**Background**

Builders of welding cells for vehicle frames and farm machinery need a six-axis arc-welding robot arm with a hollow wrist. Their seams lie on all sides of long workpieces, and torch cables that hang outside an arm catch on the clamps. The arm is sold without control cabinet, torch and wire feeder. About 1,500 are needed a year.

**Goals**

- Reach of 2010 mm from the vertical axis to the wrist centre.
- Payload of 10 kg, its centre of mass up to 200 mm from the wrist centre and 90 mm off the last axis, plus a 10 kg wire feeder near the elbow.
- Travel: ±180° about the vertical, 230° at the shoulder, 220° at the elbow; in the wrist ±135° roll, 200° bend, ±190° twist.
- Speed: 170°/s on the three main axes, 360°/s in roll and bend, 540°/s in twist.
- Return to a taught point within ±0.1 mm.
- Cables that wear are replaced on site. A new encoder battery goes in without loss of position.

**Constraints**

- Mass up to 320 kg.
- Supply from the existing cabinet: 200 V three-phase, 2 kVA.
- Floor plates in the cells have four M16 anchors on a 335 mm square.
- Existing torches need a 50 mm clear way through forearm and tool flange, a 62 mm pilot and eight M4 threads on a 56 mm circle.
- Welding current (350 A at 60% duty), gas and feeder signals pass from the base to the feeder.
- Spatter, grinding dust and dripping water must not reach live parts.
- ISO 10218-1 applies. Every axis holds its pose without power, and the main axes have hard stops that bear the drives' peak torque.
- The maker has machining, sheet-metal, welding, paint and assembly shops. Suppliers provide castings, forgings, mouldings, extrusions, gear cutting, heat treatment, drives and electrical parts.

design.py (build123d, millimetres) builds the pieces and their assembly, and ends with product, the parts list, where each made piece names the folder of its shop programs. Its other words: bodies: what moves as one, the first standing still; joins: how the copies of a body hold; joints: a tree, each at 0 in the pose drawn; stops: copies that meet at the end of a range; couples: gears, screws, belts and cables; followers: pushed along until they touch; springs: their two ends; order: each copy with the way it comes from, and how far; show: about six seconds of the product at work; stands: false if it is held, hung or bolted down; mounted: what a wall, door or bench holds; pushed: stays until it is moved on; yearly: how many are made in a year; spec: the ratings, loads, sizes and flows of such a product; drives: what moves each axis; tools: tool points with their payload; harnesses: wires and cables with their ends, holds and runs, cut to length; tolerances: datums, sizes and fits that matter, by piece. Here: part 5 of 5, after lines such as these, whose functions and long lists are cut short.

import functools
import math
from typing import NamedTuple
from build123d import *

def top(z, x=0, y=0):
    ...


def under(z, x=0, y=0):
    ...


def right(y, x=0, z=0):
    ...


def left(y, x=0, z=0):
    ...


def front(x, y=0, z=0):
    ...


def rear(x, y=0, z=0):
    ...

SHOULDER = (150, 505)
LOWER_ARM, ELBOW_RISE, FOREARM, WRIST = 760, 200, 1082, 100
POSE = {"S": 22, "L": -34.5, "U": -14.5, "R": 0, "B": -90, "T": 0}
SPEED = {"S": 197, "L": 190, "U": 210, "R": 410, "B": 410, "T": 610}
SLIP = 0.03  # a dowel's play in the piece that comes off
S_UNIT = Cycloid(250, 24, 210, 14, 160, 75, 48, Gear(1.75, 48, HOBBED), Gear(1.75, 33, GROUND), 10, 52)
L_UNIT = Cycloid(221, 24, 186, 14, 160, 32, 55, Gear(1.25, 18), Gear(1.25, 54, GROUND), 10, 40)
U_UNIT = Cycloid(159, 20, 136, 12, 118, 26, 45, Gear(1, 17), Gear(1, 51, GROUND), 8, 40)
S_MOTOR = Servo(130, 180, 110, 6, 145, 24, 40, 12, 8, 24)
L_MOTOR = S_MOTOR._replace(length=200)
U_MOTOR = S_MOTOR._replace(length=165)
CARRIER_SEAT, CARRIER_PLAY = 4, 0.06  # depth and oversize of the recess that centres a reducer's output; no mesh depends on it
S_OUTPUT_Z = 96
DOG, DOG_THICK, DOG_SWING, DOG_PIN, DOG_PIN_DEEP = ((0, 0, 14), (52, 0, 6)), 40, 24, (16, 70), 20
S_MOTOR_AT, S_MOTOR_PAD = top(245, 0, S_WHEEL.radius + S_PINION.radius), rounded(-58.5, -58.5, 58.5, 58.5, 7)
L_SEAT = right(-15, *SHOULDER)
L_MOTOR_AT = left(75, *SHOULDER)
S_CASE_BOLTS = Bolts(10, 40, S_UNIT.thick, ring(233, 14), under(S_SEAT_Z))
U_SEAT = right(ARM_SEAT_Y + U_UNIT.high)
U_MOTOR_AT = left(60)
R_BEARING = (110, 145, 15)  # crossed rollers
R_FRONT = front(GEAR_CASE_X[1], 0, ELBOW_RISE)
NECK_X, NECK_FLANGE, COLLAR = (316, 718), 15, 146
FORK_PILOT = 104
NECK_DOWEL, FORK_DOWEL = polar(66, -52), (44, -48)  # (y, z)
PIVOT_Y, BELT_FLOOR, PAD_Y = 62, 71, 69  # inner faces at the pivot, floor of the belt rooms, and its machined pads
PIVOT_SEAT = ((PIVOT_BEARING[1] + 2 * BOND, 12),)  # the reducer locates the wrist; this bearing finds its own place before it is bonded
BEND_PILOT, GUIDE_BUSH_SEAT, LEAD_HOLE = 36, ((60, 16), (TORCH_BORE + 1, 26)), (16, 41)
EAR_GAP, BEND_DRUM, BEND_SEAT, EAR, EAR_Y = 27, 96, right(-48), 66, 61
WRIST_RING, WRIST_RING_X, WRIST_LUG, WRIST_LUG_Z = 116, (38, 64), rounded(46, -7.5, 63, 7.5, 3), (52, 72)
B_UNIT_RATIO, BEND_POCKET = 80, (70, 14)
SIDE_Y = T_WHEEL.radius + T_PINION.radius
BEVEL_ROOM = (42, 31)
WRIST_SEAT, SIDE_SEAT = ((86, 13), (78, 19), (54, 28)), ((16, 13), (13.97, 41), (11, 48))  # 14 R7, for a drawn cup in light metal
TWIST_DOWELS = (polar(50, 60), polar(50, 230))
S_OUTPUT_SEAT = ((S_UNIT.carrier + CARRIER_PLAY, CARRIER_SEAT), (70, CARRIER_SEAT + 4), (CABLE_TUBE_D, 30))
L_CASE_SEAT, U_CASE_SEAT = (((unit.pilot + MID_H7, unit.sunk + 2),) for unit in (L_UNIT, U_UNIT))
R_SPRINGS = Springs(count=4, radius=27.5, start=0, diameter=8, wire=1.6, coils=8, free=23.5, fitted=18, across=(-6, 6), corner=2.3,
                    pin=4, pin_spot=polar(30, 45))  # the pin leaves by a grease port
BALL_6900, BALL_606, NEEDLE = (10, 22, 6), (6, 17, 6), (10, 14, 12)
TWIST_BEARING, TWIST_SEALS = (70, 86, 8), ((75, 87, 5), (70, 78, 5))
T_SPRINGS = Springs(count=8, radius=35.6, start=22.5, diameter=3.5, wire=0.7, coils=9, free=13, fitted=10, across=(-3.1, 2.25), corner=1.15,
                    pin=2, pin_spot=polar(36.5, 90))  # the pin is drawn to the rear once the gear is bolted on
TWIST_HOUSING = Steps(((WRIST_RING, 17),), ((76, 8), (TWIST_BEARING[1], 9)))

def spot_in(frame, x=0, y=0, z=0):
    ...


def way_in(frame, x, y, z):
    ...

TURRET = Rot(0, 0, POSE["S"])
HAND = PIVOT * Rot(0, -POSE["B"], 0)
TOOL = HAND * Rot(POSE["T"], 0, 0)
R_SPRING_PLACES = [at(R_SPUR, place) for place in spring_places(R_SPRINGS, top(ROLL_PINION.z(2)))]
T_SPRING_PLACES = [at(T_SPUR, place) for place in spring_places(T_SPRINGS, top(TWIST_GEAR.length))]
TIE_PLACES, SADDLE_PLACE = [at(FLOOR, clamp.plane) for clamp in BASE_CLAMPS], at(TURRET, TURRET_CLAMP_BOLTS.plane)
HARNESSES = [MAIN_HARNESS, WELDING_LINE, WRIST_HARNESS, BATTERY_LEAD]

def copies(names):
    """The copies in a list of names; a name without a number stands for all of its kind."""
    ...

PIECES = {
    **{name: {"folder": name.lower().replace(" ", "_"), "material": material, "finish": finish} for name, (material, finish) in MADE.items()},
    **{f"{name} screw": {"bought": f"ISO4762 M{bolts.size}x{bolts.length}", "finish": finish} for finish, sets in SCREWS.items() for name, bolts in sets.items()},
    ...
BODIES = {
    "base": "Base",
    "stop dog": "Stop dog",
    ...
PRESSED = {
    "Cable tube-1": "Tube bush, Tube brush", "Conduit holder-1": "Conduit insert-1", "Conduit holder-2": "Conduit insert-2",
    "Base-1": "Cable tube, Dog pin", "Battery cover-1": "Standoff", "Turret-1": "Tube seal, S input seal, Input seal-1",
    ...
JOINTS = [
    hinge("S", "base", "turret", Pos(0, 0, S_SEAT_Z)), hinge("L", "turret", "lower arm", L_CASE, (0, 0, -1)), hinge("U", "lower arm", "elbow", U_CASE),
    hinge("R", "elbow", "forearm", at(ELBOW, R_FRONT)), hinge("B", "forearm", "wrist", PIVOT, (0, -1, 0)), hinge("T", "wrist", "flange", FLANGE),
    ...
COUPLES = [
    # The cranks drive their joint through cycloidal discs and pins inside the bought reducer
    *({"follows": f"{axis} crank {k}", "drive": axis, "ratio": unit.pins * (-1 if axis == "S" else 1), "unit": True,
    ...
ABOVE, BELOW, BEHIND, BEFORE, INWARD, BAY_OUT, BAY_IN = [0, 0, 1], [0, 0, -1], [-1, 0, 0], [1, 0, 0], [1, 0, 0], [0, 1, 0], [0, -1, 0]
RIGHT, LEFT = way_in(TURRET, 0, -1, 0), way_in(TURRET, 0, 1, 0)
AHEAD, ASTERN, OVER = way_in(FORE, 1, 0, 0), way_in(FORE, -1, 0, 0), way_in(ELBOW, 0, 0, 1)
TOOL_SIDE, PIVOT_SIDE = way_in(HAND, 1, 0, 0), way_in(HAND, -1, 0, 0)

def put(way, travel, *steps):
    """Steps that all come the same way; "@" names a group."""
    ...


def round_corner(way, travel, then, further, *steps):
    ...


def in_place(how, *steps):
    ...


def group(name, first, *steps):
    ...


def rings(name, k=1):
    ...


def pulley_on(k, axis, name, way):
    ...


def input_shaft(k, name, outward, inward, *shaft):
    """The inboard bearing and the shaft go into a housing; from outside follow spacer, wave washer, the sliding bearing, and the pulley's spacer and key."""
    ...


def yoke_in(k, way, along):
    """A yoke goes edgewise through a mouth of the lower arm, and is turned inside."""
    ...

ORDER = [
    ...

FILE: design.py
    *group("feeder bracket", "Feeder plate", put(RIGHT, 70, "Feeder shelf", "Shelf screw", "Line outrigger", "Outrigger screw", "Feeder socket-2, Gas coupling-2"),
           put(LEFT, 20, "Feeder socket nut-2, Gas coupling nut-2"), put(OVER, 50, "Feeder post", "Post screw")),
    *group("side shaft", "Twist shaft", put(TOOL_SIDE, 20, rings("Shaft front bearing"))),
    *group("twist wheel", "Twist gear", put(TOOL_SIDE, 20, "Gear spring", "Split gear", "Twist spacer")),
    *group("twist unit", "Twist cap", put(TOOL_SIDE, 40, "Twist front seal", "Tool flange"),
           put(PIVOT_SIDE, 90, rings("Twist bearing"), "Twist housing", "@side shaft", "@twist wheel", "Twist gear screw")),
    *group("wrist", "Wrist body", put(TOOL_SIDE, 50, "Shaft rear bearing", "Twist rear seal", "Twist dowel"), put(LEFT, 40, "Wheel shim", "Bevel wheel"),
           put(TOOL_SIDE, 80, "@twist unit", "Twist cap screw"), round_corner(PIVOT_SIDE, 3, LEFT, 30, "End washer-3"),
           put(PIVOT_SIDE, 55, "Bevel wheel screw", "Grease plug-9", "Wrist vent plug-2"), put(way_in(HAND, 0, 0, -1), 30, "Wrist vent plug-3"),
           put(RIGHT, 30, "Wrist vent plug-1", "B reducer case, B reducer output, B wave generator", "B case screw")),
    *group("bend input", "Bend input housing", input_shaft(1, "Bend input bearing", RIGHT, LEFT, "Bend input shaft")),
    *group("trunnion", "Trunnion", put(RIGHT, 50, rings("Pivot bearing")), input_shaft(2, "Bevel bearing", LEFT, RIGHT, "Pinion shim", "Bevel pinion")),
    *group("fork", "Forearm fork", put(ASTERN, 30, "Guide bush", "Forearm dowel-2"), put(AHEAD, 130, "@wrist"),
           put(RIGHT, 50, "@bend input", "B output screw"), pulley_on(1, "B", "Bend pulley", RIGHT),
           put(LEFT, 40, "@trunnion", "Trunnion screw"), pulley_on(2, "T", "Twist pulley", LEFT)),
    *group("connector plate", "Connector plate", put(BEHIND, 40, "Socket housing-1, Socket insert-1", "Socket housing-2, Socket insert-2", "Socket screw",
                                                     "Feeder socket-1, Gas coupling-1, Welding socket"),
           put(INWARD, 25, "Feeder socket nut-1, Gas coupling nut-1, Welding socket nut, Earth washer", "Earth screw")),
    *group("battery", "Battery cover", put(BAY_OUT, 15, "Standoff"), put(BAY_IN, 25, "Battery board", "Board screw", "Battery pack", "Battery screw")),
    *group("stop block", "Stop block", put(BELOW, 45, "Dog pad")),
    *(step for k in (1, 2) for step in group(f"tie plate {k}", f"Tie plate-{k}", put(BELOW, 10, f"Tie pad-{k}"))),
    {"put": ["Base-1"]},
    *put(ABOVE, 100, "Deck plug", "Cable tube", "Dog pin", "Stop dog", "@stop block", "Stop block screw"), *put(BAY_IN, 10, "Nameplate"),
    *put(BEHIND, 130, "Earth bar", "Earth bar screw", "Connector gasket"), *put(BAY_OUT, 20, "Grease plug-10", "Battery gasket"), *put(BEFORE, 20, "Base gasket"), *put(BELOW, 110, "Tube bush-1"),
    *put(ABOVE, 160, "Tube liner", "Tube brush", "@turret"), *round_corner(ABOVE, 90, way_in(TURRET, -1, 0, 0), 300, "Tube bush-2"),
    *put(BELOW, 130, "S output screw"),
    *({"put": [f"@tie plate {k}"], "path": [[0, 0, -10], [50 * v for v in way_in(place, 0, -1, 0)], [0, 0, -60]]} for k, place in enumerate(TIE_PLACES, 1)),
    *put(BELOW, 130, "Tie plate screw"), *put(ABOVE, 450, "Grease plug-1, Grease plug-2", "@S drive", "S motor screw"),
    *put(RIGHT, 70, "@L reducer", "L case screw", "@stop 1", "Stop post screw-1", "Lower arm", "L output washer", "L output screw"),
    *put(LEFT, 90, "Grease plug-3", "@L drive", "L motor screw", "@elbow"), *put(RIGHT, 70, "U output washer", "U output screw", "Grease plug-4, Grease plug-5"),
    # The guide tube carries the wrist harness through the roll shaft. The neck goes over both, and the tails are fed into the fork by hand as it is offered up
    *put(ASTERN, 720, "Grease plug-6", "@guide"), *put(ASTERN, 25, "Guide cap screw"), *put(AHEAD, 430, "Forearm neck"),
    *put(AHEAD, 30, "Neck screw", "@fork", "Grease plug-7, Grease plug-8"), *round_corner(ASTERN, 30, OVER, 150, "Fork screw"), *in_place("opened", "Lead bush"),
    *put(ASTERN, 300, "@feeder bracket"), *put(RIGHT, 70, "Feeder plate screw"), *round_corner(ABOVE, 130, RIGHT, 300, "Harness cushion"),
    yoke_in(1, -1, 132), yoke_in(2, 1, 140),
    # The main harness and the welding line are laid here, and then clamped without twist while S is at home.
    # Each wrist motor is plugged outside its window, and then pushed home
    *put(RIGHT, 150, "@B drive", "B plate screw"), *put(LEFT, 150, "@T drive", "T plate screw"),
    *in_place("wound", "Bend belt", "Twist belt"),  # endless belts, slipped over the pulleys and tightened in the motor plates' slots
    *in_place("opened", "Line cushion"),
    *put(RIGHT, 100, "Grommet"),  # it is first closed round its bundles
    *round_corner(ABOVE, 130, RIGHT, 300, "Turret saddle, Line saddle-1", "Turret saddle screw"),
    *put(RIGHT, 40, "Line saddle-2, Line saddle-3", "Yoke screw"), *put(OVER, 30, "Line saddle-4", "Elbow saddle screw"),
    # The welding terminal is made up and torqued with the plate held 100 off; its slack goes back into the service loop
    *put(BEHIND, 45, "@connector plate", "Connector plate screw"), *put(BAY_OUT, 45, "@battery", "Battery cover screw"),
    *put(BELOW, 25, "Bottom cover", "Bottom cover screw"), *put(BEFORE, 45, "Base cover", "Base cover screw"),
    *put(RIGHT, 55, "Cable box lid", "Lid screw", "Right cover", "Right cover screw"), *put(LEFT, 30, "Left cover", "Left cover screw"),
]


def aim(x, y, z, lean, spin, seconds):
    """A move that brings the wrist centre to a point, with the torch pointing down, leaning sideways and spun about its axis."""
    out, up, upper = math.hypot(x, y) - SHOULDER[0], z - SHOULDER[1], math.hypot(FOREARM, ELBOW_RISE)
    span = math.hypot(out, up)
    shoulder = math.degrees(math.atan2(out, up) - math.acos((LOWER_ARM ** 2 + span ** 2 - upper ** 2) / (2 * LOWER_ARM * span)))
    elbow = math.degrees(math.acos((LOWER_ARM ** 2 + upper ** 2 - span ** 2) / (2 * LOWER_ARM * upper)) - math.atan2(ELBOW_RISE, FOREARM)) - 90
    sweep = math.degrees(math.atan2(y, x))
    torch = way_in(Rot(0, elbow - shoulder, 0) * Rot(0, 0, -sweep) * Rot(lean, 0, 0), 0, 0, -1)
    angles = (sweep, shoulder, elbow, math.degrees(math.atan2(torch[1], -torch[2])), -math.degrees(math.acos(torch[0])), spin + sweep)
    return {"move": {axis: round(angle - POSE[axis], 1) for axis, angle in zip(POSE, angles)}, "seconds": seconds}


SHOW = [
    aim(1350, -700, 750, 25, -110, 1.2), aim(1350, -700, 560, 25, -110, 0.4),
    *(dict(aim(1350, y, 560, 25, -110, 0.5), steady=True) for y in (-400, -100, 200, 500)), aim(1350, 500, 560, -25, 90, 0.6),
    *(dict(aim(x, 500, 560, -25, 90, 0.4), steady=True) for x in (1150, 950)), aim(950, 500, 750, -25, 90, 0.3),
    {"move": dict.fromkeys(POSE, 0), "seconds": 1},
]


def close_bore(plane, diameter, deep, position=0.03):
    """A bore that locates something, measured so deep; one that is a datum has no position."""
    return {"at": spot_in(plane.location, 0, 0, -deep), "d": diameter, "size": "H7", **({"position": position} if position else {})}


def close_bores(*bores, **more):
    return {"features": [close_bore(*sizes) for sizes in bores], **more}


TOLERANCES = {
    "Base": close_bores((top(S_OUTPUT_Z + CARRIER_SEAT), S_OUTPUT_SEAT[0][0], 2, 0.07)),
    "Turret": close_bores((S_CASE_BOLTS.plane, S_UNIT.pilot, 7), (L_SEAT, L_UNIT.pilot, 7), (S_MOTOR_AT, S_MOTOR.pilot, 3), (L_MOTOR_AT, L_MOTOR.pilot, 3)),
    "Elbow housing": close_bores((U_SEAT, U_UNIT.pilot, 6, None), (U_MOTOR_AT, U_MOTOR.pilot, 3), (R_FRONT, R_BEARING[1], 9, 0.07),
                                 datums=[spot_in(U_SEAT.location, U_UNIT.flange / 2), spot_in(U_SEAT.location, U_CASE_SEAT[0][0] / 2, 0, -6)]),
    "Forearm neck": close_bores((front(NECK_X[1]), FORK_PILOT, 2), (front(NECK_X[1], *FORK_DOWEL), 6 + SLIP, 4)),
    "Forearm fork": close_bores((rear(NECK_X[1], *FORK_DOWEL), 6, 4, 0.05), (right(-PAD_Y, FOREARM), BEND_PILOT, 4), (left(BELT_FLOOR, FOREARM), PIVOT_SEAT[0][0], 4)),
    "Wrist body": close_bores(*((front(WRIST_RING_X[1], *spot), 4, 3) for spot in TWIST_DOWELS), (BEND_SEAT, BEND_POCKET[0], 6), (left(EAR_Y), BEVEL_ROOM[0], 3),
                              (front(WRIST_RING_X[1], SIDE_Y), SIDE_SEAT[1][0], 35)),
    "Twist housing": close_bores(*((under(0, *spot), 4 + SLIP, 3) for spot in TWIST_DOWELS), (under(0, SIDE_Y), BALL_606[1], 3),
                                 (top(TWIST_HOUSING.length), TWIST_BEARING[1], 4)),
}

product = {
    "name": "Six-axis industrial arc-welding robot arm",
    "yearly": 1500,
    "pieces": PIECES,
    "bodies": {body: copies(names) for body, names in BODIES.items()},
    "joins": [*([copy, host, "press"] for host, names in PRESSED.items() for copy in copies(names)), ["Nameplate-1", "Base-1", "glue"],
              ["Centre bearing outer-1", "Turret-1", "glue"], ["Pivot bearing outer-1", "Forearm fork-1", "glue"],
              ["Connector gasket-1", "Base-1", "glue"], ["Battery gasket-1", "Base-1", "glue"], ["Base gasket-1", "Base-1", "glue"], ["Grommet-1", "Cable box-1", "clamp"],
              *([f"{name}-{k}", host, "glue"] for k in (1, 2)
                for name, host in (("Stop buffer", f"Stop post-{k}"), ("Dog pad", "Stop block-1"), ("Tie pad", f"Tie plate-{k}")))],
    "joints": JOINTS,
    "couples": COUPLES,
    "springs": [{"copy": f"{name}-{k}", **{word: [body, spot_in(place, side * springs.fitted / 2)] for word, side in (("from", -1), ("to", 1))}}
                for name, body, springs, places in (("Pinion spring", "R pinion", R_SPRINGS, R_SPRING_PLACES), ("Gear spring", "flange", T_SPRINGS, T_SPRING_PLACES))
                for k, place in enumerate(places, 1)],
    "followers": [{"joint": "stop dog", "between": ["Stop dog-1", "Turret-1"], "pushed": True}],
    # The axes' ranges are the controller's; L and U meet their stop posts a few degrees beyond
    "stops": [{"joint": "stop dog", "at": side * DOG_SWING, "between": ["Stop dog-1", f"Dog pad-{k}"]} for k, side in enumerate((-1, 1), 1)],
    # Ratings: motor torque x ratio x efficiency, or what the gearing bears if that is less
    "drives": [
        {"joint": "S", "by": ["S motor-1", "S rotor-1"], "rated": 800, "peak": 2200, "speed": SPEED["S"], "brake": True},
        {"joint": "L", "by": ["L motor-1", "L rotor-1"], "rated": 1225, "peak": 3060, "speed": SPEED["L"], "brake": True},
        {"joint": "U", "by": ["U motor-1", "U rotor-1"], "rated": 412, "peak": 1029, "speed": SPEED["U"], "brake": True},
        {"joint": "R", "by": ["R motor-1", "R rotor-1"], "rated": 33, "peak": 68, "speed": SPEED["R"], "brake": True},
        {"joint": "B", "by": ["Wrist motor-1", "Wrist rotor-1"], "rated": 24, "peak": 51, "speed": SPEED["B"], "brake": True},
        {"joint": "T", "by": ["Wrist motor-2", "Wrist rotor-2"], "rated": 14, "peak": 30, "speed": SPEED["T"], "brake": True, "with": "B"},
    ],
    "tools": [{"on": "Tool flange-1", "at": spot_in(TOOL, WRIST, 0, 0), "payload_kg": 10}],
    "harnesses": HARNESSES,
    "tolerances": TOLERANCES,
    "order": ORDER,
    "show": SHOW,
    "stands": False,
    "mounted": ["Base-1"],
    "spec": {"grams": 280000, "volts": 200, "watts": 2000},
}
